We sell traditional bench planes to furniture makers, luthiers and model builders. The range lacks a small smoothing plane for narrow work and small hands.

1. Kind: a hand plane with a rear handle and a front knob, in keeping with the traditional planes beside it on the shelf.
2. Volume: 1,500 a year. Factory cost should stay under €80, complete and ready to cut.
3. Size: sole 130 to 160 mm long. The whole plane must fit a box space of 180 x 45 x 100 mm.
4. Mass: no more than 0.65 kg, for one-handed use.
5. Cutter: 31.75 mm (1 1/4 in) wide, the trade width for this size. It must hold an edge in hardwood and hone on ordinary stones.
6. Work: fine shavings from hardwood, including figured grain, without tearing it.
7. Depth of cut: set by one finger while the plane is held, by no more than 0.5 mm a turn. The edge must draw fully inside the sole and reach at least 0.5 mm below it. The setting must hold in use.
8. The edge can be set parallel to the sole.
9. Throat: the gap ahead of the cutter adjusts from 0.8 mm or less to at least 1.8 mm.
10. Honing: the cutter comes out and goes back without tools, with no more than 50 N from a thumb. A thumb resting on the clamp with 100 N must not release it.
11. Loads: 150 N forward and 100 N backward on the rear handle, about 45 mm above the sole; 100 N down on the knob.
12. Surroundings: indoor workshops, damp in summer and dry in winter, with dust and sweaty hands. Handles must be able to be made tight again.
13. Owners have a flat screwdriver and nothing else. All other settings must be possible with it.

---

**What the hand does to the edge**

The hardest stroke is 150 N on the rear handle, met by 150 N at the edge. With the cutter at 45 degrees this splits into 106 N up along the blade and 106 N into its bed. The clamp has to resist the first, and the bed must carry the second close to the edge. Drawing the plane back puts 100 N the other way on the handle, which tries to lift it off its pad.

I could lay the cutter bevel up on a low bed. But at 12 degrees the casting behind the throat is a feather, only 2.1 mm thick 10 mm back (10 x tan 12), and figured grain wants a curled shaving, not just a low blade. So I choose bevel down at 45 degrees, with a 25 degree bevel that leaves 20 degrees of clearance. A chip breaker lies on the iron, its lip 0.8 mm behind the edge, and turns the shaving up.

**A throat that opens**

The throat could be set by a sliding plate in the toe, but then the sole is two pieces that must be ground and stay flush. I make the bed a separate frog instead, and slide that. Its foot sits on a milled seat under two M4 screws in slots, and moves 1 mm forward and 0.5 mm back, so the gap runs from 0.5 to 2.0 mm. A rib 7.94 mm wide in an 8 mm groove keeps it square: 0.06 mm of play over a 17 mm seat is 0.2 degree. A feed screw for the frog would be handy, but the throat is seldom reset and the cost aim rules it out.

The frog supports the iron to within 8 mm of the edge. There 106 N x 8 mm on a section 31.75 x 1.8 mm gives 50 MPa, which is little for hardened steel.

**Clamping without tools**

A thumbscrew would press the blade down, but with a different force each time, and the depth setting would feel different after every honing. A cam repeats its force. The lever cap hooks by a keyhole under a screw in the frog. A cam at its top end presses on the blade, the cap rocks about the screw's head, and its toe presses on the breaker's hump, straight above the end of the frog.

The screw sets the force. A quarter turn of its 0.5 mm pitch is 0.125 mm, which the cap's proportions make 0.26 mm at the cam. I estimate the stiffness of cap, frog and blade at 1,080 N/mm, so the cam carries about 280 N. That needs testing. The toe then carries 280 x 32.8/30 = 306 N. With friction of 0.15, 586 N holds 88 N at the bed and as much again under the cap, against the 106 N that pushes the blade up. The depth gear stands behind it too.

The cam's lobe passes its high point by 11 degrees and lands on a flat that runs 4 mm past the pivot. To roll over the flat's end, a thumb would have to lift the cap another 1.2 mm, so 100 N only tips the lever slightly. A thin leaf spring between cam and blade keeps the turning cam from dragging the blade.

**A finger's turn of depth**

A nut acting straight along the blade with a 1 mm pitch would move the edge 0.71 mm deeper a turn, beyond the 0.5 mm allowed. I put the nut on a level stud behind the frog, where a finger finds it, and let a rocking yoke carry its motion to the breaker. The yoke's arms are 18.5 and 10.5 mm, so a turn moves the blade 0.57 mm and the edge 0.40 mm deeper. The thread is self-locking. It is left-hand, so that clockwise, seen from the handle, deepens the cut.

Levelling needs no mechanism: the owner pushes the top of the iron sideways, up to 1.5 degrees each way. A lateral lever would add pieces for a movement that a hand does well.

**Materials and processes at 1,500 a year**

A body milled from bar would start as 157 x 40 x 27.4 mm of steel, 1.35 kg, more than twice the mass allowed for the whole plane. Sand casting in grey iron needs only a pattern. It asks for 2 degrees of draft, filleted corners and 1.5 mm of stock on machined faces. The walls are cast at over 3.5 mm and milled outside, leaving a 3 mm floor and cheeks of 2.8 mm at the foot. The frog is grey iron too, cast and then milled on foot and bed.

The lever cap bends at its keyhole, so it is ductile iron, sand cast and milled. Cam lever and yoke are small, curved and hard-worked: investment castings in 42CrMo4, reamed and hardened. The iron is O1 tool steel, laser cut, hardened to about 60 HRC and ground. The breaker is C45, laser cut and bent, with its lip ground to lie tight on the iron. The depth nut and the handles' barrel nuts are turned brass; stud, cap screw and breaker screw are turned free-cutting steel. The rods are cropped from 5 mm mild steel wire, and the leaf spring is laser cut from spring steel strip.

The handles are rosewood, a dense wood, since it must take a nut's pressure. The tote is routed from board and the knob turned. Frog screws, washers, the coiled yoke pin, the cam's dowel pin and the spring's rivet are bought in standard sizes.

**Putting it together**

Tote and knob go on the body first, each drawn down by its rod and barrel nut. On the bench the yoke is pinned into the frog, the nut is held in its fork, and the stud is screwed through the nut into the frog with locking compound, so that the nut cannot turn it out. The frog goes on its seat. Iron and breaker are screwed together and laid on with the yoke's tooth in its window. The cap, with cam, pin and spring already in it, follows, and its screw is run in to contact and then a quarter turn more.

**Does it answer the request?**

- Kind: met, with a tote behind and a knob in front.
- Cost: not costed; every piece must still be priced against the €80. Sand castings, bought pins and the missing frog feed and lateral lever all serve it.
- Size: met. The sole is about 145 mm long, the whole plane 163 x 40 x 88 mm.
- Mass: met, 0.58 kg.
- Cutter: width met, 31.75 mm. O1 at 60 HRC hones on ordinary stones. Hardness and edge life are to be tested.
- Clean shavings in figured grain: to be tested.
- Depth: met. It moves 0.40 mm a turn, from 1.0 mm inside the sole to 1.6 mm below it. Sliding the clamped blade takes 176 N, so 100 N at the nut and about 15 N from a finger on its rim. With the throat at its finest the breaker meets the front lip at about 0.8 mm. Holding the setting is to be tested. Reversing the nut costs about 0.7 turn of backlash, before the thread's own play.
- Levelling: met, 1.5 degrees each way.
- Throat: met, 0.5 to 2.0 mm.
- Honing: the blade comes out and goes back without tools, though parting iron and breaker on the bench takes the screwdriver. Closing should take about 20 N: 0.15 x 310 N x 7.5 mm of friction over an 18 mm paddle. This and the 100 N resting thumb are to be tested.
- Handle loads: to be tested. The backward pull gives 100 x 41/10.3 = 400 N in the tote's rod. That is 28 MPa in the steel and about 90 MPa in the thin tail under the tote, which grey iron 250 bears. But it puts 12 MPa on the rosewood under a nut without a washer, about where dense wood starts to crush across the grain. A washer, and a wider bore for it, must be added.
- Knob load: met. 100 N on the 88 mm² of wood at the waist is 1.1 MPa, and rosewood bears some 50 MPa along the grain.
- Surroundings: the barrel nuts have 3 mm of thread in hand to take up shrinkage. The bare sole must be waxed. Rust is to be tested.
- Screwdriver only: met, as all screws and barrel nuts are slotted.

Some weak spots stay open, to be proved on trial pieces. The knob has only about 2.2 mm of wood around its boss at the waist. The blind holes for the frog screws and the knob rod end about 1.2 mm above the sole. The leaf spring hangs on one rivet. And I expect the cap to begin to yield at its keyhole if the screw is forced half a turn past contact, so a cam that closes hard means backing the screw off. But it would still close with about 40 N, which is a poor warning: the cap must be made deeper beside the keyhole before release.

design.py (build123d, millimetres) builds the pieces and their assembly, and ends with product, the parts list, where each made piece names the folder of its shop programs. Its other words: bodies: what moves as one, the first standing still; joins: how the copies of a body hold; joints: a tree, each at 0 in the pose drawn; after: joints that move first; holds_by: the pair that keeps a setting, or hand, or load; lifted: off the floor for this move; flexible: thin and springy; stops: copies that meet at the end of a range; followers: pushed along until they touch; order: each copy with the way it comes from, and how far; show: about six seconds of the product at work; comes_out: pulls right out; pushed: stays until it is moved on; bends: pressed aside as the other moves; carries: the load of its use; yearly: how many are made in a year; spec: the ratings, loads, sizes and flows of such a product; turn: leaves its place by turning.

FILE: design.py
"""Small iron smoothing plane, size No. 1. The cutting edge lies at the origin; the toe points to +x."""
from math import acos, cos, degrees, radians, sin, tan

from build123d import *

LOW = (Align.CENTER, Align.CENTER, Align.MIN)
HIGH = (Align.CENTER, Align.CENTER, Align.MAX)
PITCH = {4: 0.7, 5: 0.8, 7: 1, 8: 0.75}
fine = 0.5  # M5 x 0.5 in the frog, so that the clamp is set finely
stock, taper, corner_r = 1.5, 2, 1.5  # iron castings: machining stock, draft, inside corners

# The bed: its x runs up the iron from the edge, its z stands on the iron's face
bed_angle = 45
BED = Rot(0, bed_angle, 0) * Rot(0, 0, 180)

# Body; it and the frog are grey iron 250
body_w, floor_z, inner_w = 40, 3, 34.4
toe_x, toe_corner_x, heel_x, heel_corner_x = 42.5, 37, -103, -97.5
cheek = [(-93.5, 6.5), (-82, 7.6), (-62, 10.1), (-49, 13.8), (-38.5, 19.1), (-29, 24.6), (-19, 27.4), (-9, 25.2), (1, 18.8), (11, 12), (21, 8.1), (39, 3.7)]
rib_x, rib_w, rib_z = 9.7, 4, 7.5
mouth_x, mouth_w, ramp_z = (-4, 1.5), 33.6, -2.4
mouth_r = 1.5  # the cutter's radius in the corners
pad_z = 4  # under knob, tote and the frog's toe
tail_x, tail_w = -114.5, 18
tail_z, pad_front_x = 0.5, -56
seat_x, seat_z, seat_w, toe_seat_x = (-39, -22), 11, mouth_w, (-13, -2)
guide_w, guide_h, guide_play = 8, 1, 0.06  # the rib on the seat that keeps the frog square
knob_x, knob_foot_d = 30.5, 18.6
knob_boss_d, knob_boss_z, knob_tap = 10, 11, 8.5
tote_boss_x, tote_boss_d, pip_x, pip_d, pip_z = -101, 12, -72, 4, 6.5
rod_d, rod_grip, rod_lean, tote_tap = 5, 7.2, 22, 8.5
TOTE_ROD = Pos(tote_boss_x + 1.5, 0, 13.5) * Rot(0, rod_lean, 0)  # on top of its boss

# Iron and chip breaker, on the bed
iron_w, iron_t, iron_l = 31.75, 1.8, 125
iron_shoulder, iron_top_w, slot_w, slot_top = 98, 18, 8.2, 99
bevel, eye_s, eye_d = 25, 24, 14
breaker_t, breaker_l, breaker_shoulder, breaker_top_w = 2, 88.5, 67.5, 20
setback, arch_r, arch_z, arch_foot_r, arch_rise = 0.8, 8.5, 4, 3, 20
arch_land = 4.5  # the hump's flat top stays under the cap's toe at every depth
arch_fall = degrees(acos(1 - arch_z / arch_r))
arch_s = setback + arch_r * sin(radians(arch_fall))
arch_flat = (arch_z - breaker_t - (2 * arch_foot_r + breaker_t) * (1 - cos(radians(arch_rise)))) / sin(radians(arch_rise))
arch_end = arch_s + arch_land + (2 * arch_foot_r + breaker_t) * sin(radians(arch_rise)) + arch_flat * cos(radians(arch_rise))
breaker_screw_s, breaker_screw_d, breaker_screw_l = 53, 8, 4.2
breaker_head_d, breaker_head_h, breaker_dome = 12, 3, 0.4
window_l, window_w, window_r, breaker_slot_l, breaker_slot_w, advance = 3.15, 7.2, 0.2, 14, 9, 2.3

# Frog
frog_w, frog_top, frog_flange, frog_back_x, frog_back_r = 31, 78.5, 2.5, -40.5, 25
frog_toe, frog_step_x, spine_w, spine_z, stud_x, spot_z = 7.9, -19, 17, 34, -44.7, 29
guide_depth, guide_r = 1.3, 2
frog_screw_x, frog_screw_y, frog_screw_d, frog_screw_l, frog_tap = -27.5, 8.5, 4, 12, 7.8
frog_travel, frog_slot_w, pocket_w, pocket_z, washer_t = (-0.5, 1), 4.5, 9.6, 15.5, 0.8
recess_l, recess_w, recess_depth, yoke_slot_s, yoke_slot_w = 18, 15, 3.5, (55, 73), 4.4

# Depth adjuster
stud_z, stud_d, stud_l, stud_end = 21, 7, 27.5, 1
stud_tail_d, stud_tail_l, stud_tap = 5, 6.2, 7
nut_d, rim_w, rim_edge, rim_gap, rim_gap_d, knurl_count, knurl_depth = 21.5, 2, 0.3, 1.3, 19, 84, 0.2
collar_d, neck_d, flange_t, groove_w, collar_t = 13, 9.6, 1.2, 4.95, 2.4
yoke_s, yoke_n, yoke_pin_d, yoke_pin_l = 65, -9.5, 3, 16
yoke_arm, yoke_lean, yoke_ball_d, leg_w = 18.5, 5, 4.8, (4.8, 2.4)
yoke_t, yoke_hub_r, fork_r, fork_t, fork_rise = 4, 3.2, 5.1, 2.3, 3.5
tooth_l, tooth_w, tooth_d, tooth_top = breaker_t / 2 - yoke_n, (5, 2), 3, 0.8  # its round head fills the window at any lean

# Lever cap and cam, on the bed
cap_w, cap_nose, cap_shoulder, cap_end, cap_neck_w, cap_heel_r = 31, 8, 35, 76.8, 12.6, 3
cap_toe, cap_back, cap_hollow_r = 9.5, 5, 10  # only the toe bears; the back is hollow, and springs
nose_land, nose_bevel, nose_h = 0.2, 55, 3  # shavings slide from the hump onto the cap
cap_crown = [(cap_nose, 5.6), (13, 7.8), (19, 8.7), (47, 10.6), (cap_end - 2.7, 12.1)]
cap_waist = [(41, -11.1), (49, -8.1), (61, -6.6)]
panel_s, panel_z, panel_l, panel_w, panel_slope = 20.8, 8.2, 7, 24.8, 4
cap_screw_s, cap_screw_z, cap_head_d, cap_head_h, cap_dome = 38.8, 9.5, 7.8, 2.6, 1.3
cap_screw_d, cap_screw_l, cap_thread, cap_screw_tap = 5, 17, 7.3, 6.5
key_s, key_d, key_w = 31, 8.6, 5.3
cap_seat_d, catch = 7.9, 0.3  # the head lies close in a spot face, so that the blade cannot drag the cap under it
cam_s, cam_n, cam_t, cam_slot_s, cam_slot_w, paddle_w, paddle_l = 71.6, 8.5, 5.1, 66.3, 5.6, 14, 22.2
cam_tail, cam_top, paddle_neck, paddle_edge = 5, 3.3, 5.8, 0.7
paddle_plan = [(paddle_neck, cam_t / 2), (9.7, 5), (15.2, paddle_w / 2), (paddle_l, 0)]
paddle_over = [(4.2, cam_top + 0.5), (15.2, 2.8), (paddle_l - 0.3, -1.5)]
paddle_under = [(8.7, 1.4), (15.2, 0.4), (paddle_l - 1.5, -3.1)]
cam_pin_d, cam_pin_l, cam_knee, cam_open = 2.5, 12, (4.5, -1.9), 109
cam_lobe_r, cam_flat = 4.7, 4  # a round lobe, which shuts 11 degrees past its high point on a flat that stops the thumb
pin_tight, pin_play = 0.02, 0.1  # of the cam's pin in the fork, and of both pivots
leaf_t, leaf_w, leaf_end, leaf_corner = 0.3, 12, 76.5, 1.5
leaf_start, leaf_bends, leaf_r = 42.5, (56, 69.5), 4
rivet_s, rivet_d, rivet_l, rivet_depth, rivet_hole_d = 46, 2, 3, 3.2, 2.1

# Handles; a curve is its start, its heading and its arcs (radius, turn to the left)
tote_t, tote_round, tote_crown = 18.5, 13, 9.3
tote_back = ((-111, -4), 121, [(47, -73), (17.5, 91), (14, -55)])
tote_front = ((-53, -0.6), 111, [(14, 56), (90, -9), (14.5, -92), (200, -14.5)])
tote_top, tote_edge = [(-64, 54.5), (-87, 77.5), (-118, 88.2)], 2
tote_nut_seat, bore_d, socket_play, tote_socket, pip_socket = 43, 5.5, 0.3, 13.5, 3.5
knob_h, knob_curve = 33.8, ((knob_foot_d / 2, 1.2), 135, [(6.5, -95), (15.5, 50), (10.5, 60), (16, 21)])
barrel_d, barrel_edge, nut_play = 9, 0.2, 0.2
barrel_l, barrel_grip, barrel_tap, rod_thread, rod_end, knob_socket = 15, 6.5, 9.5, 10, 0.5, 8
drive_w, drive_depth, relief_w = 1, 1.4, 1.3  # screwdriver slots, thread reliefs


def on_bed(s, n):
    """A point of the bed as x and z."""
    p = (BED * Pos(s, 0, n)).position
    return p.X, p.Z


yoke_x, yoke_z = on_bed(yoke_s, yoke_n)
TOOTH = Rot(0, 0, -bed_angle - yoke_lean)
nut_x = yoke_x + yoke_arm * sin(radians(yoke_lean)) + groove_w / 2 + flange_t
nut_l = flange_t + groove_w + collar_t + 2 * rim_w + rim_gap
hollow_s = cap_toe + (cap_hollow_r**2 - (cap_hollow_r - cap_back + arch_z) ** 2) ** 0.5
cam_lobe_z = breaker_t + leaf_t + cam_lobe_r - cam_n
knob_rod_l = pad_z + knob_h - barrel_l + barrel_grip - knob_boss_z + rod_grip
tote_rod_l = rod_grip + tote_nut_seat + barrel_grip


def drilled(d, depth):
    """A drill's hole from z = 0 down, with its point."""
    with BuildPart() as hole:
        with BuildSketch(Plane.XZ):
            Polygon((0, 3), (0, -depth - 0.3 * d), (d / 2, -depth), (d / 2, 3), align=None)
        revolve(axis=Axis.Z)
    return hole.part


def tapped(d, depth):
    """A blind thread from z = 0 down, in its core hole."""
    with BuildPart() as hole:
        add(drilled(d - PITCH[d], depth + 1.5 * PITCH[d]))
        with Locations((0, 0, -depth)):
            Cylinder(d / 2, depth + 3, align=LOW)
    return hole.part


def fine_tapped(d, depth):
    """A blind fine thread from z = 0 down, in a core hole with a flat bottom."""
    with BuildPart() as hole:
        Cylinder(d / 2, depth, align=HIGH)
        Cylinder((d - fine) / 2, depth + 1.5 * fine, align=HIGH)
    return hole.part


def flow(curve, aside=0):
    """A chain of tangent arcs, or its parallel to the left."""
    start, heading, arcs = curve
    way = Vector(1, 0).rotate(Axis.Z, heading)
    at = Vector(start) + way.rotate(Axis.Z, 90) * aside
    with BuildLine() as line:
        for r, turn in arcs:
            arc = JernArc(at, way, r - aside if turn > 0 else r + aside, turn)
            at, way = arc @ 1, arc % 1
    return line.wire()


def tapered(root, tip, length):
    """The corners of a taper that stands on y = 0."""
    return [(-root / 2, 0), (root / 2, 0), (tip / 2, length), (-tip / 2, length)][::1 if length > 0 else -1]


def wedge(width, depth):
    """A section with the castings' draft."""
    return tapered(width, width - 2 * depth * tan(radians(taper)), depth)


def body_casting():
    top, side, cast_pad, cast_seat = 29, body_w / 2 + stock + 1.2, pad_z + stock, seat_z + guide_h + stock
    with BuildPart() as casting:
        with BuildSketch(Plane.XY.offset(-stock)):  # sole, with round toe and heel
            with BuildLine():
                toe = ThreePointArc((toe_corner_x - 1.5, -side), (toe_x, 0), (toe_corner_x - 1.5, side))
                heel = ThreePointArc((heel_corner_x + 1.5, -side), (heel_x, 0), (heel_corner_x + 1.5, side))
                Line(toe @ 0, heel @ 0)
                Line(toe @ 1, heel @ 1)
            make_face()
        extrude(amount=top + stock, taper=taper)
        with BuildSketch(Plane.XZ):  # hump of the cheeks
            with BuildLine():
                hump = Spline(cheek)
                end = TangentArc(hump @ 0, (heel_corner_x - 2, floor_z + 0.5), tangent=-(hump % 0))
                Polyline(hump @ 1, (toe_x + 1, floor_z + 0.5), (toe_x + 1, top + 1), (heel_x - 1, top + 1), (heel_x - 1, floor_z + 0.5), end @ 1)
            make_face()
        extrude(amount=body_w, both=True, mode=Mode.SUBTRACT)
        with BuildSketch(Plane.YZ) as channel:
            with Locations((0, floor_z)):
                Polygon(*tapered(inner_w, inner_w + 2 * top * tan(radians(taper)), top), align=None)
            fillet(channel.vertices().group_by(Axis.Y)[0], corner_r)
        extrude(amount=-tail_x, both=True, mode=Mode.SUBTRACT)
        for (x0, x1), z, r in (((rib_x - rib_w / 2, rib_x + rib_w / 2), rib_z, 1.6), (seat_x, cast_seat, 1), (toe_seat_x, cast_pad, 0.8)):
            with BuildSketch(Plane.XZ) as bar:  # cross rib, frog seat and toe seat
                with Locations(((x0 + x1) / 2, floor_z)):
                    Polygon(*wedge(x1 - x0, z - floor_z), align=None)
                    Rectangle(x1 - x0 + 4, 1, align=(Align.CENTER, Align.MAX))
                fillet(bar.vertices().group_by(Axis.Y)[-1], r)
                fillet(bar.vertices().group_by(Axis.Y)[1].sort_by(Axis.X)[1:3], 1.2)
            extrude(amount=inner_w / 2 + 1, both=True)
        fillet(casting.edges().filter_by(Axis.X).filter_by_position(Axis.Z, seat_z, cast_seat + 0.1), 1.1)
        with BuildSketch(Plane.XY.offset(-stock)):  # tail and pad under the tote
            with Locations((tail_x + tote_round, 0)):
                Ellipse(tote_round, tail_w / 2)
            with BuildLine():
                nose = ThreePointArc((pad_front_x - 4, -4.5), (pad_front_x, 0), (pad_front_x - 4, 4.5))
                Polyline(nose @ 1, (tail_x + tote_round, tail_w / 2), (tail_x + tote_round, -tail_w / 2), nose @ 0)
            make_face()
        extrude(amount=cast_pad + stock, taper=taper)
        with Locations((knob_x, 0, 0)):
            Cone(knob_foot_d / 2 + 0.2, knob_foot_d / 2, cast_pad, align=LOW)
        for x, d, z in ((knob_x, knob_boss_d, knob_boss_z), (tote_boss_x, tote_boss_d, pad_z + tote_socket), (pip_x, pip_d, pip_z)):
            with Locations((x, 0, 0)):
                Cone(d / 2 + stock + z * tan(radians(taper)), d / 2 + stock, z, align=LOW)
        with Locations(TOTE_ROD):
            Cylinder(tote_boss_d, 9, align=LOW, mode=Mode.SUBTRACT)
    return casting.part


def make_body():
    with BuildPart() as body:
        add(body_casting())
        Box(300, body_w, 40, align=LOW, mode=Mode.INTERSECT)  # sole and cheeks
        with Locations((heel_x, 0, 0)):  # the tail stands clear of the work
            Box(20, body_w, tail_z, align=(Align.MAX, Align.CENTER, Align.MIN), mode=Mode.SUBTRACT)
        with BuildSketch(Plane.XY.offset(pad_z)):  # seats of the handles and of the frog's toe
            with Locations(((tail_x + pad_front_x) / 2, 0)):
                Rectangle(pad_front_x - tail_x + 4, tail_w + 2)
            with Locations((knob_x, 0)):
                Circle(knob_foot_d / 2 + 1)
            with Locations((sum(toe_seat_x) / 2, 0)):
                Rectangle(toe_seat_x[1] - toe_seat_x[0] + 3, seat_w)
            for x, d in ((knob_x, knob_boss_d), (tote_boss_x, tote_boss_d), (pip_x, pip_d)):
                with Locations((x, 0)):
                    Circle(d / 2, mode=Mode.SUBTRACT)
        extrude(amount=tote_socket + 1, mode=Mode.SUBTRACT)
        with BuildSketch(Plane.YZ.offset(seat_x[0] - 1)):  # frog seat, with its guide rib
            with Locations((0, seat_z)):
                Rectangle(seat_w, 4, align=(Align.CENTER, Align.MIN))
                Rectangle(guide_w - guide_play, guide_h, align=(Align.CENTER, Align.MIN), mode=Mode.SUBTRACT)
        extrude(amount=seat_x[1] - seat_x[0] + 2, mode=Mode.SUBTRACT)
        with BuildSketch():  # mouth
            with Locations((sum(mouth_x) / 2, 0)):
                RectangleRounded(mouth_x[1] - mouth_x[0], mouth_w, mouth_r)
        extrude(amount=pad_z + 2 * stock, mode=Mode.SUBTRACT)
        with BuildSketch(Plane(BED * Pos(-2, 0, ramp_z + mouth_r) * Rot(0, 90, 0))):  # ramp behind the mouth
            SlotOverall(mouth_w, 2 * mouth_r, rotation=90)
        extrude(amount=13, mode=Mode.SUBTRACT)
        with Locations(*[(frog_screw_x, y, seat_z) for y in (-frog_screw_y, frog_screw_y)]):
            add(tapped(frog_screw_d, frog_tap), mode=Mode.SUBTRACT)
        with Locations((knob_x, 0, knob_boss_z)):
            add(drilled(rod_d - PITCH[rod_d], knob_tap), mode=Mode.SUBTRACT)
            Cylinder(rod_d / 2, knob_tap, align=HIGH, mode=Mode.SUBTRACT)
        with Locations(TOTE_ROD):
            add(tapped(rod_d, tote_tap), mode=Mode.SUBTRACT)
    return body.part


def frog_casting():
    face, back, foot, toe = stock - iron_t, -iron_t - frog_flange, seat_z - stock, pad_z - stock
    across = Plane(BED * Pos(0, 0, face) * Rot(0, 90, 0) * Rot(0, 0, -90))
    with BuildPart() as casting:
        with BuildSketch(Plane.XZ) as side:
            knee = (frog_back_x, back * 2**0.5 - frog_back_x)
            Polygon((toe - (frog_toe + 0.2) * 2**0.5, toe), on_bed(frog_toe, face), on_bed(frog_top, face), on_bed(frog_top - 0.2, back),
                    knee, (frog_back_x, foot), (frog_step_x + 1, foot), (frog_step_x + 4, toe), align=None)
            fillet(side.vertices().sort_by_distance(knee)[0], frog_back_r)
            fillet(side.vertices().sort_by_distance((frog_step_x, foot))[0], 1)
        extrude(amount=frog_w / 2, both=True)
        with BuildSketch(across):
            Polygon(*wedge(frog_w, 40), align=None)
        extrude(amount=frog_top + 1, both=True, mode=Mode.INTERSECT)
        with BuildPart():  # spine on the back, with the stud's boss and the yoke's lug
            with BuildSketch(Plane.XZ) as spine:
                boss, lug = stud_x - stock, yoke_n - 4
                corners = [(boss, spine_z), on_bed(yoke_s - 3, lug), on_bed(yoke_s + 4, lug)]
                Polygon((frog_back_x + 5, foot), (frog_back_x + 5, 28), on_bed(frog_top - 2, back + 1), *corners[::-1], (boss, foot), align=None)
                fillet([spine.vertices().sort_by_distance(c)[0] for c in corners], 2.5)
            extrude(amount=spine_w / 2, both=True)
            with BuildSketch(across):
                Polygon(*wedge(spine_w, 40), align=None)
            extrude(amount=frog_top + 1, both=True, mode=Mode.INTERSECT)
        fillet(casting.edges(Select.NEW).filter_by(lambda e: abs(e.center().Y) > 1 and e.center().Z > foot + 1), corner_r)
    return casting.part


def make_frog():
    with BuildPart() as frog:
        add(frog_casting())
        with Locations(BED * Pos(0, 0, -iron_t)):  # bed
            Box(200, 40, 5, align=LOW, mode=Mode.SUBTRACT)
        with Locations((0, 0, pad_z)):  # toe
            Box(100, 40, 5, align=HIGH, mode=Mode.SUBTRACT)
        for x, z in ((frog_step_x, seat_z), (stud_x, spot_z)):  # foot, and face of the stud's boss
            with Locations((x, 0, z)):
                Box(40, 40, 30, align=(Align.MAX, Align.CENTER, Align.MAX), mode=Mode.SUBTRACT)
        with BuildSketch(Plane.XY.offset(seat_z)):  # groove for the guide rib
            with Locations((frog_step_x, 0)):
                RectangleRounded(30, guide_w, guide_r, align=(Align.MAX, Align.CENTER))
        extrude(amount=guide_depth, mode=Mode.SUBTRACT)
        with BuildSketch(Plane(BED * Pos(breaker_screw_s, 0, -iron_t))):  # room for the breaker screw's head
            SlotOverall(recess_l, recess_w)
        extrude(amount=-recess_depth, mode=Mode.SUBTRACT)
        with BuildSketch(Plane(BED * Pos(sum(yoke_slot_s) / 2, 0, 0))):
            SlotOverall(yoke_slot_s[1] - yoke_slot_s[0], yoke_slot_w)
        extrude(amount=yoke_n - 5, mode=Mode.SUBTRACT)
        with BuildSketch(Plane.XY.offset(pocket_z)):
            with Locations(*[(frog_screw_x - frog_travel[1] + 10, y) for y in (-frog_screw_y, frog_screw_y)]):
                SlotCenterToCenter(20, pocket_w)
        extrude(amount=20, mode=Mode.SUBTRACT)
        with BuildSketch(Plane.XY.offset(pocket_z)):
            with Locations(*[(frog_screw_x - sum(frog_travel) / 2, y) for y in (-frog_screw_y, frog_screw_y)]):
                SlotOverall(frog_screw_d + frog_travel[1] - frog_travel[0], frog_slot_w)
        extrude(amount=seat_z - pocket_z, mode=Mode.SUBTRACT)
        with Locations(BED * Pos(cap_screw_s, 0, -iron_t)):
            add(fine_tapped(cap_screw_d, cap_screw_tap), mode=Mode.SUBTRACT)
        with Locations(Pos(stud_x, 0, stud_z) * Rot(0, -90, 0)):
            add(fine_tapped(stud_tail_d, stud_tap), mode=Mode.SUBTRACT)
        with Locations(Pos(yoke_x, 0, yoke_z) * Rot(90, 0, 0)):
            Cylinder(yoke_pin_d / 2, spine_w + 1, mode=Mode.SUBTRACT)
    return frog.part


def blade_outline(start, shoulder, end, top_w, corner):
    """Iron or chip breaker in plan: parallel up to the shoulder, then tapered."""
    with BuildSketch() as outline:
        half = [(start, iron_w / 2), (shoulder, iron_w / 2), (end, top_w / 2)]
        Polygon(*[(x, -y) for x, y in half], *half[::-1], align=None)
        fillet(outline.vertices().group_by(Axis.X)[1], 20)
        fillet(outline.vertices().group_by(Axis.X)[-1], corner)
    return outline.sketch


def iron_plan(start=0):
    with BuildSketch() as plan:
        add(blade_outline(start, iron_shoulder, iron_l, iron_top_w, 1))
        with Locations(((eye_s + slot_top) / 2, 0)):
            SlotOverall(slot_top - eye_s, slot_w, mode=Mode.SUBTRACT)
        with Locations((eye_s, 0)):
            Circle(eye_d / 2, mode=Mode.SUBTRACT)
    return plan.sketch


def make_iron():
    with BuildPart() as iron:
        extrude(iron_plan(), -iron_t, dir=(0, 0, 1))
        with Locations(Rot(0, bevel, 0)):
            Box(20, 40, 5, align=HIGH, mode=Mode.SUBTRACT)
    return iron.part


def breaker_plan(start=0, spare=0):
    with BuildSketch() as plan:
        add(blade_outline(start, breaker_shoulder, breaker_l, breaker_top_w, 0.8))
        with Locations((cap_screw_s + cap_screw_d / 2 + advance - breaker_slot_l / 2, 0)):
            SlotOverall(breaker_slot_l, breaker_slot_w, mode=Mode.SUBTRACT)
        with Locations((yoke_s, 0)):
            RectangleRounded(window_l - spare, window_w - spare, window_r, mode=Mode.SUBTRACT)
    return plan.sketch


def make_chip_breaker():
    with BuildPart() as breaker:
        with BuildSketch(Plane.XZ):
            with BuildLine():
                for z in (0, breaker_t):  # underside, top
                    flat = Line((breaker_l, z), (arch_end, z))
                    foot = JernArc(flat @ 1, flat % 1, arch_foot_r + breaker_t - z, -arch_rise)
                    rise = Line(foot @ 1, foot @ 1 + (foot % 1) * arch_flat)
                    knee = JernArc(rise @ 1, rise % 1, arch_foot_r + z, arch_rise)
                    land = Line(knee @ 1, knee @ 1 + (knee % 1) * arch_land)
                    arch = JernArc(land @ 1, land % 1, arch_r - breaker_t + z, arch_fall)
                Line(arch @ 1, arch @ 1 + (arch % 1).rotate(Axis.Z, 90) * breaker_t)
                Line((breaker_l, 0), (breaker_l, breaker_t))
            make_face()
        extrude(amount=iron_w / 2, both=True)
        extrude(breaker_plan(), arch_z + 1, dir=(0, 0, 1), mode=Mode.INTERSECT)  # and the lip, ground flat
        with Locations((breaker_screw_s, 0)):
            Cylinder(breaker_screw_d / 2, 10, mode=Mode.SUBTRACT)
    return breaker.part


def cap_casting():
    # Ductile iron 80-55-06 as cast, which needs no heat treatment; the clamp puts 190 MPa on the keyhole
    with BuildPart() as casting:
        with BuildSketch(Plane.XY.offset(arch_z - stock)) as plan:
            with BuildLine():
                shoulder = (cap_shoulder, -cap_w / 2)
                Polyline((cap_nose, 0), (cap_nose, -cap_w / 2), shoulder)
                waist = ThreePointArc(shoulder, *cap_waist[:2])
                neck = TangentArc(waist @ 1, cap_waist[2], tangent=waist % 1)
                Polyline(neck @ 1, (cap_end, -cap_neck_w / 2), (cap_end, 0), (cap_nose, 0))
            make_face()
            mirror(about=Plane.XZ)
            fillet(plan.vertices().group_by(Axis.X)[-1], 2)
        extrude(amount=11)
        draft(casting.faces().sort_by(Axis.Z)[1:-1], Plane.XY.offset(arch_z), taper)
        with BuildSketch(Plane.XZ) as crown:
            with BuildLine():
                nose = ThreePointArc(*cap_crown[:3])
                back = ThreePointArc(*cap_crown[2:])
                end = JernArc(back @ 1, back % 1, 3, -85)
                Polyline(end @ 1, (cap_end + 1, 0), (cap_nose - 1, 0), (cap_nose - 1, cap_crown[0][1] - 0.5), nose @ 0)
            make_face()
        extrude(amount=cap_w, both=True, mode=Mode.INTERSECT)
        with BuildSketch(Plane(Pos(panel_s, 0, panel_z) * Rot(0, -panel_slope, 0))):  # sunk panel
            RectangleRounded(panel_l, panel_w, 0.8)
        extrude(amount=2, taper=-10, mode=Mode.SUBTRACT)
    return casting.part

def make_lever_cap():
    with BuildPart() as cap:
        add(cap_casting())
        split(bisect_by=Plane.XY.offset(arch_z))
        with BuildSketch(Plane.XZ):
            with Locations(Pos(cap_nose, arch_z + nose_land) * Rot(0, 0, nose_bevel)):  # bevel of the nose
                Rectangle(4 * nose_h, nose_h, align=(Align.CENTER, Align.MIN))
            with BuildLine():  # hollow back
                hollow = TangentArc((hollow_s, cap_back), (cap_toe, arch_z), tangent=(-1, 0))
                Polyline(hollow @ 1, (cap_end + 1, arch_z), (cap_end + 1, cap_back), hollow @ 0)
            make_face()
            with Locations((cap_end - cap_heel_r, cap_back + cap_heel_r)):  # round heel of the fork
                Rectangle(cap_heel_r + 1, cap_heel_r, align=(Align.MIN, Align.MAX))
                Circle(cap_heel_r, mode=Mode.SUBTRACT)
        extrude(amount=cap_w, both=True, mode=Mode.SUBTRACT)
        with BuildSketch():  # keyhole and fork
            with Locations((key_s, 0)):
                Circle(key_d / 2)
            with Locations(((key_s + cap_screw_s + cap_screw_d / 2) / 2, 0)):
                SlotOverall(cap_screw_s + cap_screw_d / 2 - key_s, key_w)
            with Locations((cam_slot_s + 10, 0)):
                Rectangle(20, cam_slot_w)
        extrude(amount=15, mode=Mode.SUBTRACT)
        with BuildSketch(Plane.XY.offset(cap_screw_z + catch)):  # way of the screw's head, and its seat
            with Locations(((key_s + cap_screw_s) / 2, 0)):
                SlotCenterToCenter(cap_screw_s - key_s, cap_seat_d)
        extrude(amount=3, mode=Mode.SUBTRACT)
        with Locations((cap_screw_s, 0, cap_screw_z)):
            Cylinder(cap_seat_d / 2, 3, align=LOW, mode=Mode.SUBTRACT)
        with Locations(Pos(cam_s, 0, cam_n) * Rot(90, 0, 0)):
            Cylinder((cam_pin_d - pin_tight) / 2, cap_w, mode=Mode.SUBTRACT)
        with Locations(Pos(rivet_s, 0, cap_back) * Rot(180, 0, 0)):
            add(drilled(rivet_d, rivet_depth), mode=Mode.SUBTRACT)
    return cap.part


def cam_casting():
    # Cast in alloy steel and hardened, as the lobe rubs under 300 N
    with BuildPart() as casting:
        with BuildSketch(Plane.XZ):
            with BuildLine():
                over, under = ThreePointArc(*paddle_over), ThreePointArc(*paddle_under)
                RadiusArc(over @ 1, under @ 1, 1.05)
                lobe = CenterArc((cam_lobe_r - cam_tail, cam_lobe_z), cam_lobe_r, -90, -cam_open)
                tail = PolarLine(lobe @ 1, cam_top - (lobe @ 1).Y, direction=lobe % 1, length_mode=LengthMode.VERTICAL)  # open, it rests here and frees the cap
                Line(over @ 0, tail @ 1)
                flat = Line(lobe @ 0, (cam_flat, cam_lobe_z - cam_lobe_r))  # it lands here, past its high point
                heel = Line(flat @ 1, cam_knee)
                TangentArc(heel @ 1, under @ 0, tangent=heel % 1)
            make_face()
        extrude(amount=paddle_w / 2 + 1, both=True)
        with BuildSketch():  # thumb paddle
            with BuildLine():
                Polyline((-cam_tail - 1, 0), (-cam_tail - 1, cam_t / 2), paddle_plan[0])
                Spline(paddle_plan, tangents=((1, 0.3), (0, -1)))
                mirror(about=Plane.XZ)
            make_face()
        extrude(amount=10, both=True, mode=Mode.INTERSECT)
        fillet(casting.edges().filter_by(GeomType.BSPLINE).filter_by(lambda e: e.length > 4), paddle_edge)
    return casting.part


def make_cam_lever():
    with BuildPart() as cam:
        add(cam_casting())
        Cylinder((cam_pin_d + pin_play) / 2, paddle_w, rotation=(90, 0, 0), mode=Mode.SUBTRACT)
    return cam.part


def make_cap_spring():
    with BuildPart() as leaf:
        with BuildLine(Plane.XZ) as line:
            high, low = cap_back - leaf_t / 2, breaker_t + leaf_t / 2
            FilletPolyline((leaf_start, high), (leaf_bends[0], high), (leaf_bends[1], low), (leaf_end, low), radius=leaf_r + leaf_t / 2)
        with BuildSketch(Plane.YZ.offset(leaf_start)):
            with Locations((0, high)):
                Rectangle(leaf_w, leaf_t)
        sweep(path=line.wire())
        fillet(leaf.edges().filter_by(Axis.Z), leaf_corner)
        with Locations((rivet_s, 0)):
            Cylinder(rivet_hole_d / 2, 10, mode=Mode.SUBTRACT)
    return leaf.part


def yoke_casting(spare=0):
    # Cast in alloy steel and hardened: the nut turned hard against its stop puts 420 MPa on the fork
    with BuildPart() as casting:
        with BuildSketch(Plane.XZ):
            Circle(yoke_hub_r)
            Rectangle(yoke_hub_r, 3.5, align=(Align.MAX, Align.CENTER))  # pad for the gate
            Polygon(*tapered(*leg_w, -yoke_arm), align=None)
            with Locations((0, -yoke_arm)):
                Circle(yoke_ball_d / 2)
            with Locations(TOOTH):
                Polygon(*tapered(*tooth_w, tooth_l), align=None)
            with Locations(TOOTH * Pos(0, tooth_l)):  # its head
                Circle(tooth_d / 2 + spare)
            with Locations(TOOTH * Pos(0, tooth_l + tooth_top)):
                Rectangle(2 * tooth_d, tooth_d, align=(Align.CENTER, Align.MIN), mode=Mode.SUBTRACT)
        extrude(amount=fork_r + fork_t + 1, both=True)
        with BuildSketch(Plane.YZ) as front:
            with Locations((0, fork_rise - yoke_arm - 10)):
                SlotCenterToCenter(20, 2 * (fork_r + fork_t), rotation=90)
            Rectangle(yoke_t, 2 * yoke_arm)
            with Locations((0, fork_rise - yoke_arm - 10)):
                SlotCenterToCenter(20, 2 * fork_r, rotation=90, mode=Mode.SUBTRACT)
            fillet(front.vertices().group_by(Axis.Y)[-2], 2)
        extrude(amount=tooth_l + 2, both=True, mode=Mode.INTERSECT)
    return casting.part


def make_yoke():
    with BuildPart() as yoke:
        add(yoke_casting())
        Cylinder((yoke_pin_d + pin_play) / 2, yoke_t, rotation=(90, 0, 0), mode=Mode.SUBTRACT)
    return yoke.part


def make_depth_nut():
    with BuildPart() as nut:
        steps = ((collar_d, flange_t), (neck_d, groove_w), (collar_d, collar_t), (nut_d, rim_w), (rim_gap_d, rim_gap), (nut_d, rim_w))
        for k, (d, length) in enumerate(steps):
            with Locations((0, 0, sum(step[1] for step in steps[:k]))):
                Cylinder(d / 2, length, align=LOW)
        chamfer(nut.edges().filter_by(GeomType.CIRCLE).group_by(SortBy.RADIUS)[-1], rim_edge)
        with BuildSketch():  # knurl on both rims
            with PolarLocations(nut_d / 2, knurl_count):
                RegularPolygon(knurl_depth, 4)
        extrude(amount=nut_l, mode=Mode.SUBTRACT)
        Cylinder(stud_d / 2, nut_l, align=LOW, mode=Mode.SUBTRACT)
    return nut.part


def make_stud():
    with BuildPart() as stud:
        Cylinder(stud_d / 2, stud_l, align=LOW)
        Cylinder(stud_tail_d / 2, stud_tail_l, align=HIGH)
        chamfer(stud.edges().sort_by(Axis.Z)[-1], stud_end)
        chamfer(stud.edges().sort_by(Axis.Z)[0], 0.75 * fine)
        add(relief(stud_tail_d, fine), mode=Mode.SUBTRACT)
        with Locations((0, 0, stud_l)):  # driver slot
            Box(drive_w, stud_d, drive_depth, align=HIGH, mode=Mode.SUBTRACT)
    return stud.part


def relief(d, pitch):
    """The groove in which a thread ends, under a shoulder at z = 0."""
    with BuildPart() as groove:
        Cylinder(d / 2 + 1, relief_w, align=HIGH)
        Cylinder(d / 2 - 0.7 * pitch, relief_w, align=HIGH, mode=Mode.SUBTRACT)
    return groove.part


def slotted_screw(d, pitch, length, head_d, head_h, dome, slot=(drive_w, drive_depth)):
    with BuildPart() as screw:
        with BuildSketch(Plane.XZ):
            with BuildLine():
                tip = 0.75 * pitch
                Polyline((0, head_h), (0, -length), (d / 2 - tip, -length), (d / 2, tip - length), (d / 2, 0), (head_d / 2, 0), (head_d / 2, head_h - dome))
                TangentArc((0, head_h), (head_d / 2, head_h - dome), tangent=(1, 0))
            make_face()
        revolve(axis=Axis.Z)
        with Locations((0, 0, head_h)):
            Box(head_d, *slot, align=HIGH, mode=Mode.SUBTRACT)
    return screw.part


def make_cap_screw():
    return slotted_screw(cap_screw_d, fine, cap_screw_l, cap_head_d, cap_head_h, cap_dome)


def make_breaker_screw():
    with BuildPart() as screw:
        add(slotted_screw(breaker_screw_d, PITCH[breaker_screw_d], breaker_screw_l, breaker_head_d, breaker_head_h, breaker_dome))
        add(relief(breaker_screw_d, PITCH[breaker_screw_d]), mode=Mode.SUBTRACT)
    return screw.part


def make_frog_screw():
    return slotted_screw(frog_screw_d, PITCH[frog_screw_d], frog_screw_l, 7, 2.6, 0.2, (1.2, 1.1))


def make_washer():
    with BuildPart() as washer:
        Cylinder(9 / 2, washer_t, align=LOW)
        Cylinder(4.3 / 2, washer_t, align=LOW, mode=Mode.SUBTRACT)
    return washer.part


def make_rod(d, length, end):
    with BuildPart() as rod:
        Cylinder(d / 2, length, align=LOW)
        chamfer(rod.edges().filter_by(GeomType.CIRCLE), end)
    return rod.part


def make_knob_rod():
    return make_rod(rod_d, knob_rod_l, rod_end)


def make_tote_rod():
    with BuildPart() as rod:
        add(make_rod(rod_d, tote_rod_l, rod_end))
        with Locations((0, 0, tote_rod_l)):  # it is driven home through the tote
            Box(rod_d, drive_w, drive_depth, align=HIGH, mode=Mode.SUBTRACT)
    return rod.part


def make_yoke_pin():
    with BuildPart() as pin:
        add(make_rod(yoke_pin_d, yoke_pin_l, 0.3))
        Cylinder(yoke_pin_d / 2 - 0.55, yoke_pin_l, align=LOW, mode=Mode.SUBTRACT)
    return pin.part


def make_rivet():
    with BuildPart() as rivet:
        Cylinder(3.5 / 2, 1.3, align=HIGH)
        fillet(rivet.edges().sort_by(Axis.Z)[0], 1.1)
        Cylinder(rivet_d / 2, rivet_l, align=LOW)
    return rivet.part


def make_barrel_nut():
    with BuildPart() as nut:
        Cylinder(barrel_d / 2, barrel_l, align=LOW)
        chamfer(nut.edges().filter_by(GeomType.CIRCLE), barrel_edge)
        with Locations(Rot(180, 0, 0)):
            add(tapped(rod_d, barrel_tap), mode=Mode.SUBTRACT)
        with Locations((0, 0, barrel_l)):
            Box(barrel_d, drive_w, drive_depth, align=HIGH, mode=Mode.SUBTRACT)
    return nut.part


def make_knob():
    with BuildPart() as knob:
        with BuildSketch(Plane.XZ):
            with BuildLine():
                outline = flow(knob_curve)
                add(outline)
                Polyline(outline @ 1, (0, knob_h), (0, 0), (knob_foot_d / 2, 0), outline @ 0)
            make_face()
        revolve(axis=Axis.Z)
        Cylinder(bore_d / 2, knob_h, align=LOW, mode=Mode.SUBTRACT)
        Cylinder((knob_boss_d + socket_play) / 2, knob_socket, align=LOW, mode=Mode.SUBTRACT)
        with Locations((0, 0, knob_h)):
            Cylinder((barrel_d + nut_play) / 2, barrel_l, align=HIGH, mode=Mode.SUBTRACT)
    return knob.part


def make_tote():
    with BuildPart() as tote:
        with BuildSketch(Plane.XZ):
            with BuildLine():
                back, front = flow(tote_back, 1), flow(tote_front, -1)
                add([back, front])
                Line(back @ 0, front @ 0)
                Polyline(back @ 1, ((front @ 1).X, (back @ 1).Y), front @ 1)
            make_face()
        extrude(amount=tote_t / 2, both=True)
        for curve, out in ((tote_back, 1), (tote_front, -1)):  # oval edges
            path = Plane.XZ * flow(curve)
            with BuildSketch(Plane(path @ 0, x_dir=(path % 0).rotate(Axis.Y, -90 * out), z_dir=path % 0)):
                with Locations((1 - tote_round / 2, 0)):
                    Rectangle(tote_round + 2, tote_t + 2)
                with Locations((-tote_round, 0)):
                    Ellipse(tote_round, tote_crown, mode=Mode.SUBTRACT)
            sweep(path=path, mode=Mode.SUBTRACT)
        with BuildSketch(Plane.XZ):  # top and foot
            with BuildLine():
                top = ThreePointArc(*tote_top)
                Polyline(top @ 1, (-125, tote_top[2][1]), (-125, pad_z), (-50, pad_z), top @ 0)
            make_face()
        extrude(amount=tote_t, both=True, mode=Mode.INTERSECT)
        fillet(tote.faces().sort_by(Axis.Z)[-1].edges(), tote_edge)
        for x, d, depth in ((tote_boss_x, tote_boss_d, tote_socket), (pip_x, pip_d, pip_socket)):
            with Locations((x, 0, pad_z)):
                Cylinder((d + socket_play) / 2, depth, align=LOW, mode=Mode.SUBTRACT)
        with Locations(TOTE_ROD):
            Cylinder(bore_d / 2, tote_nut_seat, align=LOW, mode=Mode.SUBTRACT)
        with Locations(TOTE_ROD * Pos(0, 0, tote_nut_seat)):
            Cylinder((barrel_d + nut_play) / 2, 2 * barrel_l, align=LOW, mode=Mode.SUBTRACT)
    return tote.part


if __name__ == "__main__":
    frog_screw, washer, barrel_nut = make_frog_screw(), make_washer(), make_barrel_nut()
    screw_ys = (-frog_screw_y, frog_screw_y)
    assembly = Compound(children=[
        Location() * make_body(),  # Body-1
        Location() * make_frog(),  # Frog-1
        *[Pos(frog_screw_x, y, pocket_z) * washer for y in screw_ys],  # Frog washer
        *[Pos(frog_screw_x, y, pocket_z + washer_t) * frog_screw for y in screw_ys],  # Frog screw
        Pos(stud_x, 0, stud_z) * Rot(0, -90, 0) * make_stud(),  # Stud-1
        Pos(nut_x, 0, stud_z) * Rot(0, -90, 0) * make_depth_nut(),  # Depth nut-1
        Pos(yoke_x, 0, yoke_z) * Rot(0, -yoke_lean, 0) * make_yoke(),  # Yoke-1
        Pos(yoke_x, yoke_pin_l / 2, yoke_z) * Rot(90, 0, 0) * make_yoke_pin(),  # Yoke pin-1
        BED * make_iron(),  # Iron-1
        BED * make_chip_breaker(),  # Chip breaker-1
        BED * Pos(breaker_screw_s, 0, -iron_t) * Rot(180, 0, 0) * make_breaker_screw(),  # Breaker screw-1
        BED * make_lever_cap(),  # Lever cap-1
        BED * Pos(cam_s, 0, cam_n) * make_cam_lever(),  # Cam lever-1
        BED * Pos(cam_s, cam_pin_l / 2, cam_n) * Rot(90, 0, 0) * make_rod(cam_pin_d, cam_pin_l, 0.25),  # Cam pin-1
        BED * make_cap_spring(),  # Cap spring-1
        BED * Pos(rivet_s, 0, cap_back - leaf_t) * make_rivet(),  # Spring rivet-1
        BED * Pos(cap_screw_s, 0, cap_screw_z) * Rot(0, 0, -15) * make_cap_screw(),  # Cap screw-1
        Location() * make_tote(),  # Tote-1
        TOTE_ROD * Pos(0, 0, -rod_grip) * make_tote_rod(),  # Tote rod-1
        TOTE_ROD * Pos(0, 0, tote_nut_seat) * barrel_nut,  # Barrel nut-1
        Pos(knob_x, 0, pad_z) * make_knob(),  # Knob-1
        Pos(knob_x, 0, knob_boss_z - rod_grip) * make_knob_rod(),  # Knob rod-1
        Pos(knob_x, 0, pad_z + knob_h - barrel_l) * Rot(0, 0, 50) * barrel_nut,  # Barrel nut-2
    ])

UP_BED, OFF_BED = BED.x_axis.direction, BED.z_axis.direction
ROD = TOTE_ROD.z_axis.direction


def bed(s, n):
    return (BED * Pos(s, 0, n)).position


def thread(male, d, z0, z1, place=Location(), pitch=None):
    return {"male": male, "d": d, "pitch": pitch or PITCH[d], "from": (place * Pos(0, 0, z0)).position, "to": (place * Pos(0, 0, z1)).position}


nut_in, nut_out = 360 * (nut_x - stud_x) / PITCH[stud_d], 1540  # degrees: edge drawn in, edge fully out
rock, retract = (-8.2, 13), 1.4  # what the yoke and the blade then do, after the backlash
skew = 1.5  # degrees that the iron can be pushed aside, about the cap's nose, to level its edge
unhook, tip = cap_screw_s - key_s + (key_d - cap_screw_d) / 2, 0.7  # the open cap tips out of the head's seat and slides up
unscrew = 360 * (cap_screw_l - cap_screw_z - iron_t) / fine
STEEL, ALLOY, BRASS, GREY = "free-cutting steel 11SMnPb30", "alloy steel 42CrMo4", "brass C360", "#77716a steel"
product = {
    "name": "Smoothing plane No. 1",
    "yearly": 1500,
    "pieces": {
        "Body": {"folder": "body", "material": "cast iron", "finish": "steel", "inside": "black paint",
                 "threads": [*[thread(False, frog_screw_d, 0, -frog_tap, Pos(frog_screw_x, y, seat_z)) for y in (-frog_screw_y, frog_screw_y)],
                             thread(False, rod_d, 0, -knob_tap, Pos(knob_x, 0, knob_boss_z)), thread(False, rod_d, 0, -tote_tap, TOTE_ROD)]},
        "Frog": {"folder": "frog", "material": "cast iron", "finish": "black paint",
                 "threads": [thread(False, cap_screw_d, 0, -cap_screw_tap, BED * Pos(cap_screw_s, 0, -iron_t), fine),
                             thread(False, stud_tail_d, 0, stud_tap, Pos(stud_x, 0, stud_z) * Rot(0, 90, 0), fine)]},
        "Frog washer": {"bought": "ISO7089 M4"},
        "Frog screw": {"bought": "slotted cheese head screw ISO 1207 M4x12", "material": "steel", "finish": "steel", "threads": [thread(True, frog_screw_d, 0, -frog_screw_l)]},
        "Stud": {"folder": "stud", "material": STEEL, "finish": GREY, "threads": [thread(True, stud_d, 0, stud_l), thread(True, stud_tail_d, -relief_w, -stud_tail_l, pitch=fine)]},
        "Depth nut": {"folder": "depth_nut", "material": BRASS, "finish": "brass", "threads": [thread(False, stud_d, 0, nut_l)]},
        "Yoke": {"folder": "yoke", "material": ALLOY, "finish": "blackened steel"},
        "Yoke pin": {"bought": "coiled spring pin ISO 8750 3x16", "material": "spring steel", "finish": "steel"},
        "Iron": {"folder": "iron", "material": "tool steel O1", "finish": GREY},
        "Chip breaker": {"folder": "chip_breaker", "material": "steel C45", "finish": GREY, "threads": [thread(False, breaker_screw_d, 0, breaker_t, Pos(breaker_screw_s, 0, 0))]},
        "Breaker screw": {"folder": "breaker_screw", "material": STEEL, "finish": "steel", "threads": [thread(True, breaker_screw_d, -relief_w, -breaker_screw_l)]},
        "Lever cap": {"folder": "lever_cap", "material": "ductile iron", "finish": GREY},
        "Cam lever": {"folder": "cam_lever", "material": ALLOY, "finish": GREY},
        "Cam pin": {"bought": "hardened dowel pin ISO 8734 2.5x12", "material": "bearing steel 100Cr6", "finish": GREY},
        "Cap spring": {"folder": "cap_spring", "material": "spring steel", "finish": GREY, "flexible": True},
        "Spring rivet": {"bought": "round head grooved drive rivet ISO 8746 2x3", "material": "steel", "finish": "steel"},
        "Cap screw": {"folder": "cap_screw", "material": STEEL, "finish": GREY, "threads": [thread(True, cap_screw_d, cap_thread - cap_screw_l, -cap_screw_l, pitch=fine)]},
        "Tote": {"folder": "tote", "material": "rosewood", "finish": "rosewood"},
        "Tote rod": {"folder": "tote_rod", "material": "mild steel S235", "finish": "steel", "threads": [thread(True, rod_d, 0, rod_thread), thread(True, rod_d, tote_rod_l - rod_thread, tote_rod_l)]},
        "Knob": {"folder": "knob", "material": "rosewood", "finish": "#35241f rosewood"},
        "Knob rod": {"folder": "knob_rod", "material": "mild steel S235", "finish": "steel", "threads": [thread(True, rod_d, 0, rod_thread), thread(True, rod_d, knob_rod_l - rod_thread, knob_rod_l)]},
        "Barrel nut": {"folder": "barrel_nut", "material": BRASS, "finish": "brass", "threads": [thread(False, rod_d, 0, barrel_tap)]},
    },
    "bodies": {
        "frame": ["Body-1"],
        "frog": ["Frog-1", "Stud-1", "Yoke pin-1"],
        "screw": ["Cap screw-1"],
        "nut": ["Depth nut-1"],
        "yoke": ["Yoke-1"],
        "blade": ["Iron-1", "Chip breaker-1", "Breaker screw-1"],
        "cap": ["Lever cap-1", "Cam pin-1", "Cap spring-1", "Spring rivet-1"],
        "cam": ["Cam lever-1"],
    },
    "joins": [["Yoke pin-1", "Frog-1", "press"], ["Cam pin-1", "Lever cap-1", "press"], ["Spring rivet-1", "Lever cap-1", "press"],
              ["Stud-1", "Frog-1", "glue"]],  # thread-locking compound, or the nut could turn the stud out
    "joints": [
        {"name": "mouth", "type": "slide", "on": "frame", "moves": "frog", "at": [frog_screw_x, 0, seat_z], "axis": [1, 0, 0], "range": frog_travel, "holds_by": ["Frog washer-1", "Frog-1"]},
        # Left-hand: clockwise, seen from the tote, deepens the cut
        {"name": "depth", "type": "screw", "on": "frog", "moves": "nut", "at": [nut_x, 0, stud_z], "axis": [1, 0, 0], "pitch": -PITCH[stud_d], "range": [nut_in, nut_out], "lifted": True},
        {"name": "rock", "type": "hinge", "on": "frog", "moves": "yoke", "at": [yoke_x, 0, yoke_z], "axis": [0, 1, 0], "range": rock},
        # For sharpening the blade lifts off the bed, and its screw lets the breaker be set on the iron
        {"name": "feed", "type": "turn-slide", "on": "frog", "moves": "blade", "at": bed(cap_nose, 0), "axis": -UP_BED, "about": OFF_BED, "range": {"slide": [-retract, advance], "turn": [-skew, skew]},
         "lifted": True, "holds_by": ["Lever cap-1", "Chip breaker-1"]},
        {"name": "clamp", "type": "screw", "on": "frog", "moves": "screw", "at": bed(cap_screw_s, 0), "axis": OFF_BED, "pitch": fine, "range": [0, unscrew], "comes_out": True},
        # Hooked on, the cap is clamped and caught in the head's seat; with the keyhole's eye under the head it lifts off
        {"name": "unhook", "type": "turn-slide", "on": "frog", "moves": "cap", "at": bed(cap_toe, arch_z), "axis": UP_BED, "about": [0, -1, 0], "range": {"slide": [0, unhook], "turn": [0, tip]},
         "after": {"cam": cam_open, "unhook.turn": tip}, "holds_by": "hand"},
        {"name": "cam", "type": "hinge", "on": "cap", "moves": "cam", "at": bed(cam_s, cam_n), "axis": [0, 1, 0], "range": [0, cam_open], "holds_by": ["Cam lever-1", "Cap spring-1"]},
    ],
    "followers": [{"joint": "rock", "between": ["Yoke-1", "Depth nut-1"], "pushed": True}, {"joint": "feed.slide", "between": ["Chip breaker-1", "Yoke-1"], "pushed": True}],
    "bends": [["Cap spring-1", "Cam lever-1"], ["Cap spring-1", "Chip breaker-1"]],
    "stops": [
        *[{"joint": "mouth", "at": end, "between": ["Frog-1", "Frog screw-1"]} for end in frog_travel],
        {"joint": "depth", "at": nut_in, "between": ["Depth nut-1", "Frog-1"]},
        {"joint": "feed.slide", "at": advance, "between": ["Chip breaker-1", "Cap screw-1"]},  # through the yoke this also stops the nut
        *[{"joint": "feed.turn", "at": end, "between": ["Chip breaker-1", "Yoke-1"]} for end in (-skew, skew)],
        {"joint": "clamp", "at": 0, "between": ["Cap screw-1", "Lever cap-1"]},
        *[{"joint": "unhook.slide", "at": end, "between": ["Lever cap-1", "Cap screw-1"]} for end in (0, unhook)],
        {"joint": "cam", "at": 0, "between": ["Cam lever-1", "Cap spring-1"]},
        {"joint": "cam", "at": cam_open, "between": ["Cam lever-1", "Lever cap-1"]},
    ],

    "order": [
        {"put": ["Body-1"]},
        {"put": ["Tote-1"], "from": [0, 0, 1], "travel": 30},
        {"put": ["Tote rod-1"], "from": ROD, "travel": 85},
        {"put": ["Barrel nut-1"], "from": ROD, "travel": 25},
        {"put": ["Knob rod-1"], "from": [0, 0, 1], "travel": 30},
        {"put": ["Knob-1"], "from": [0, 0, 1], "travel": 35},
        {"put": ["Barrel nut-2"], "from": [0, 0, 1], "travel": 20},
        {"group": "frog", "steps": [
            {"put": ["Frog-1"]},
            {"put": ["Yoke-1"], "from": -OFF_BED, "travel": 25},
            {"put": ["Yoke pin-1"], "from": [0, -1, 0], "travel": 30},
            {"put": ["Depth nut-1"], "from": [0, 0, -1], "travel": 30},
            {"put": ["Stud-1"], "from": [-1, 0, 0], "travel": 35}]},
        {"put": ["@frog"], "path": [[0, 0, 10], OFF_BED * 20, [0, 0, 50]]},
        {"put": ["Frog washer-1", "Frog washer-2"], "from": [0, 0, 1], "travel": 45},
        {"put": ["Frog screw-1", "Frog screw-2"], "from": [0, 0, 1], "travel": 55},
        {"group": "blade", "steps": [
            {"put": ["Chip breaker-1"]},
            {"put": ["Iron-1"], "from": -OFF_BED, "travel": 10},
            {"put": ["Breaker screw-1"], "from": -OFF_BED, "travel": 10}]},
        {"put": ["@blade"], "path": [OFF_BED * 1.9, UP_BED * 1.6, OFF_BED * 14, [0, 0, 40]]},
        {"group": "cap", "steps": [
            {"put": ["Lever cap-1"]},
            {"put": ["Cam lever-1"], "from": UP_BED, "travel": 15},
            {"put": ["Cam pin-1"], "from": [0, -1, 0], "travel": 25},
            {"put": ["Cap spring-1"], "from": -OFF_BED, "travel": 10},
            {"put": ["Spring rivet-1"], "from": -OFF_BED, "travel": 10}]},
        {"put": ["@cap"], "path": [OFF_BED * 10, [0, 0, 40]]},
        {"put": ["Cap screw-1"], "from": OFF_BED, "travel": 30},
    ],
    "show": [
        {"move": {"cam": cam_open}, "seconds": 0.7}, {"move": {"unhook.turn": tip}, "seconds": 0.1}, {"move": {"unhook.slide": cap_screw_s - key_s}, "seconds": 0.5},
        {"move": {"unhook.slide": 0}, "seconds": 0.5}, {"move": {"unhook.turn": 0}, "seconds": 0.1}, {"move": {"cam": 0}, "seconds": 0.7},
        {"move": {"depth": -900}, "seconds": 1.2}, {"move": {"depth": 1080}, "seconds": 1.8}, {"move": {"depth": 0}, "seconds": 0.8},
    ],
    "carries": [{"on": ["Knob-1"], "newtons": 100}],
    "spec": {"size": [163, body_w, 88], "grams": 580,
             "loads": [{"on": "Tote-1", "newtons": 150, "way": [1, 0, 0], "at": [-108, 0, 48]}, {"on": "Iron-1", "newtons": 150, "way": [-1, 0, 0], "at": [-1, 0, 1]},
                       {"on": "Tote-1", "newtons": 100, "way": [-1, 0, 0], "at": [-78, 0, 45]}, {"joint": "cam", "newtons": 100}, {"joint": "depth", "newton_metres": 0.4}],
             "work": [{"drive": "depth", "by": "finger", "out": "feed.slide", "travel": 3.7}]},
}
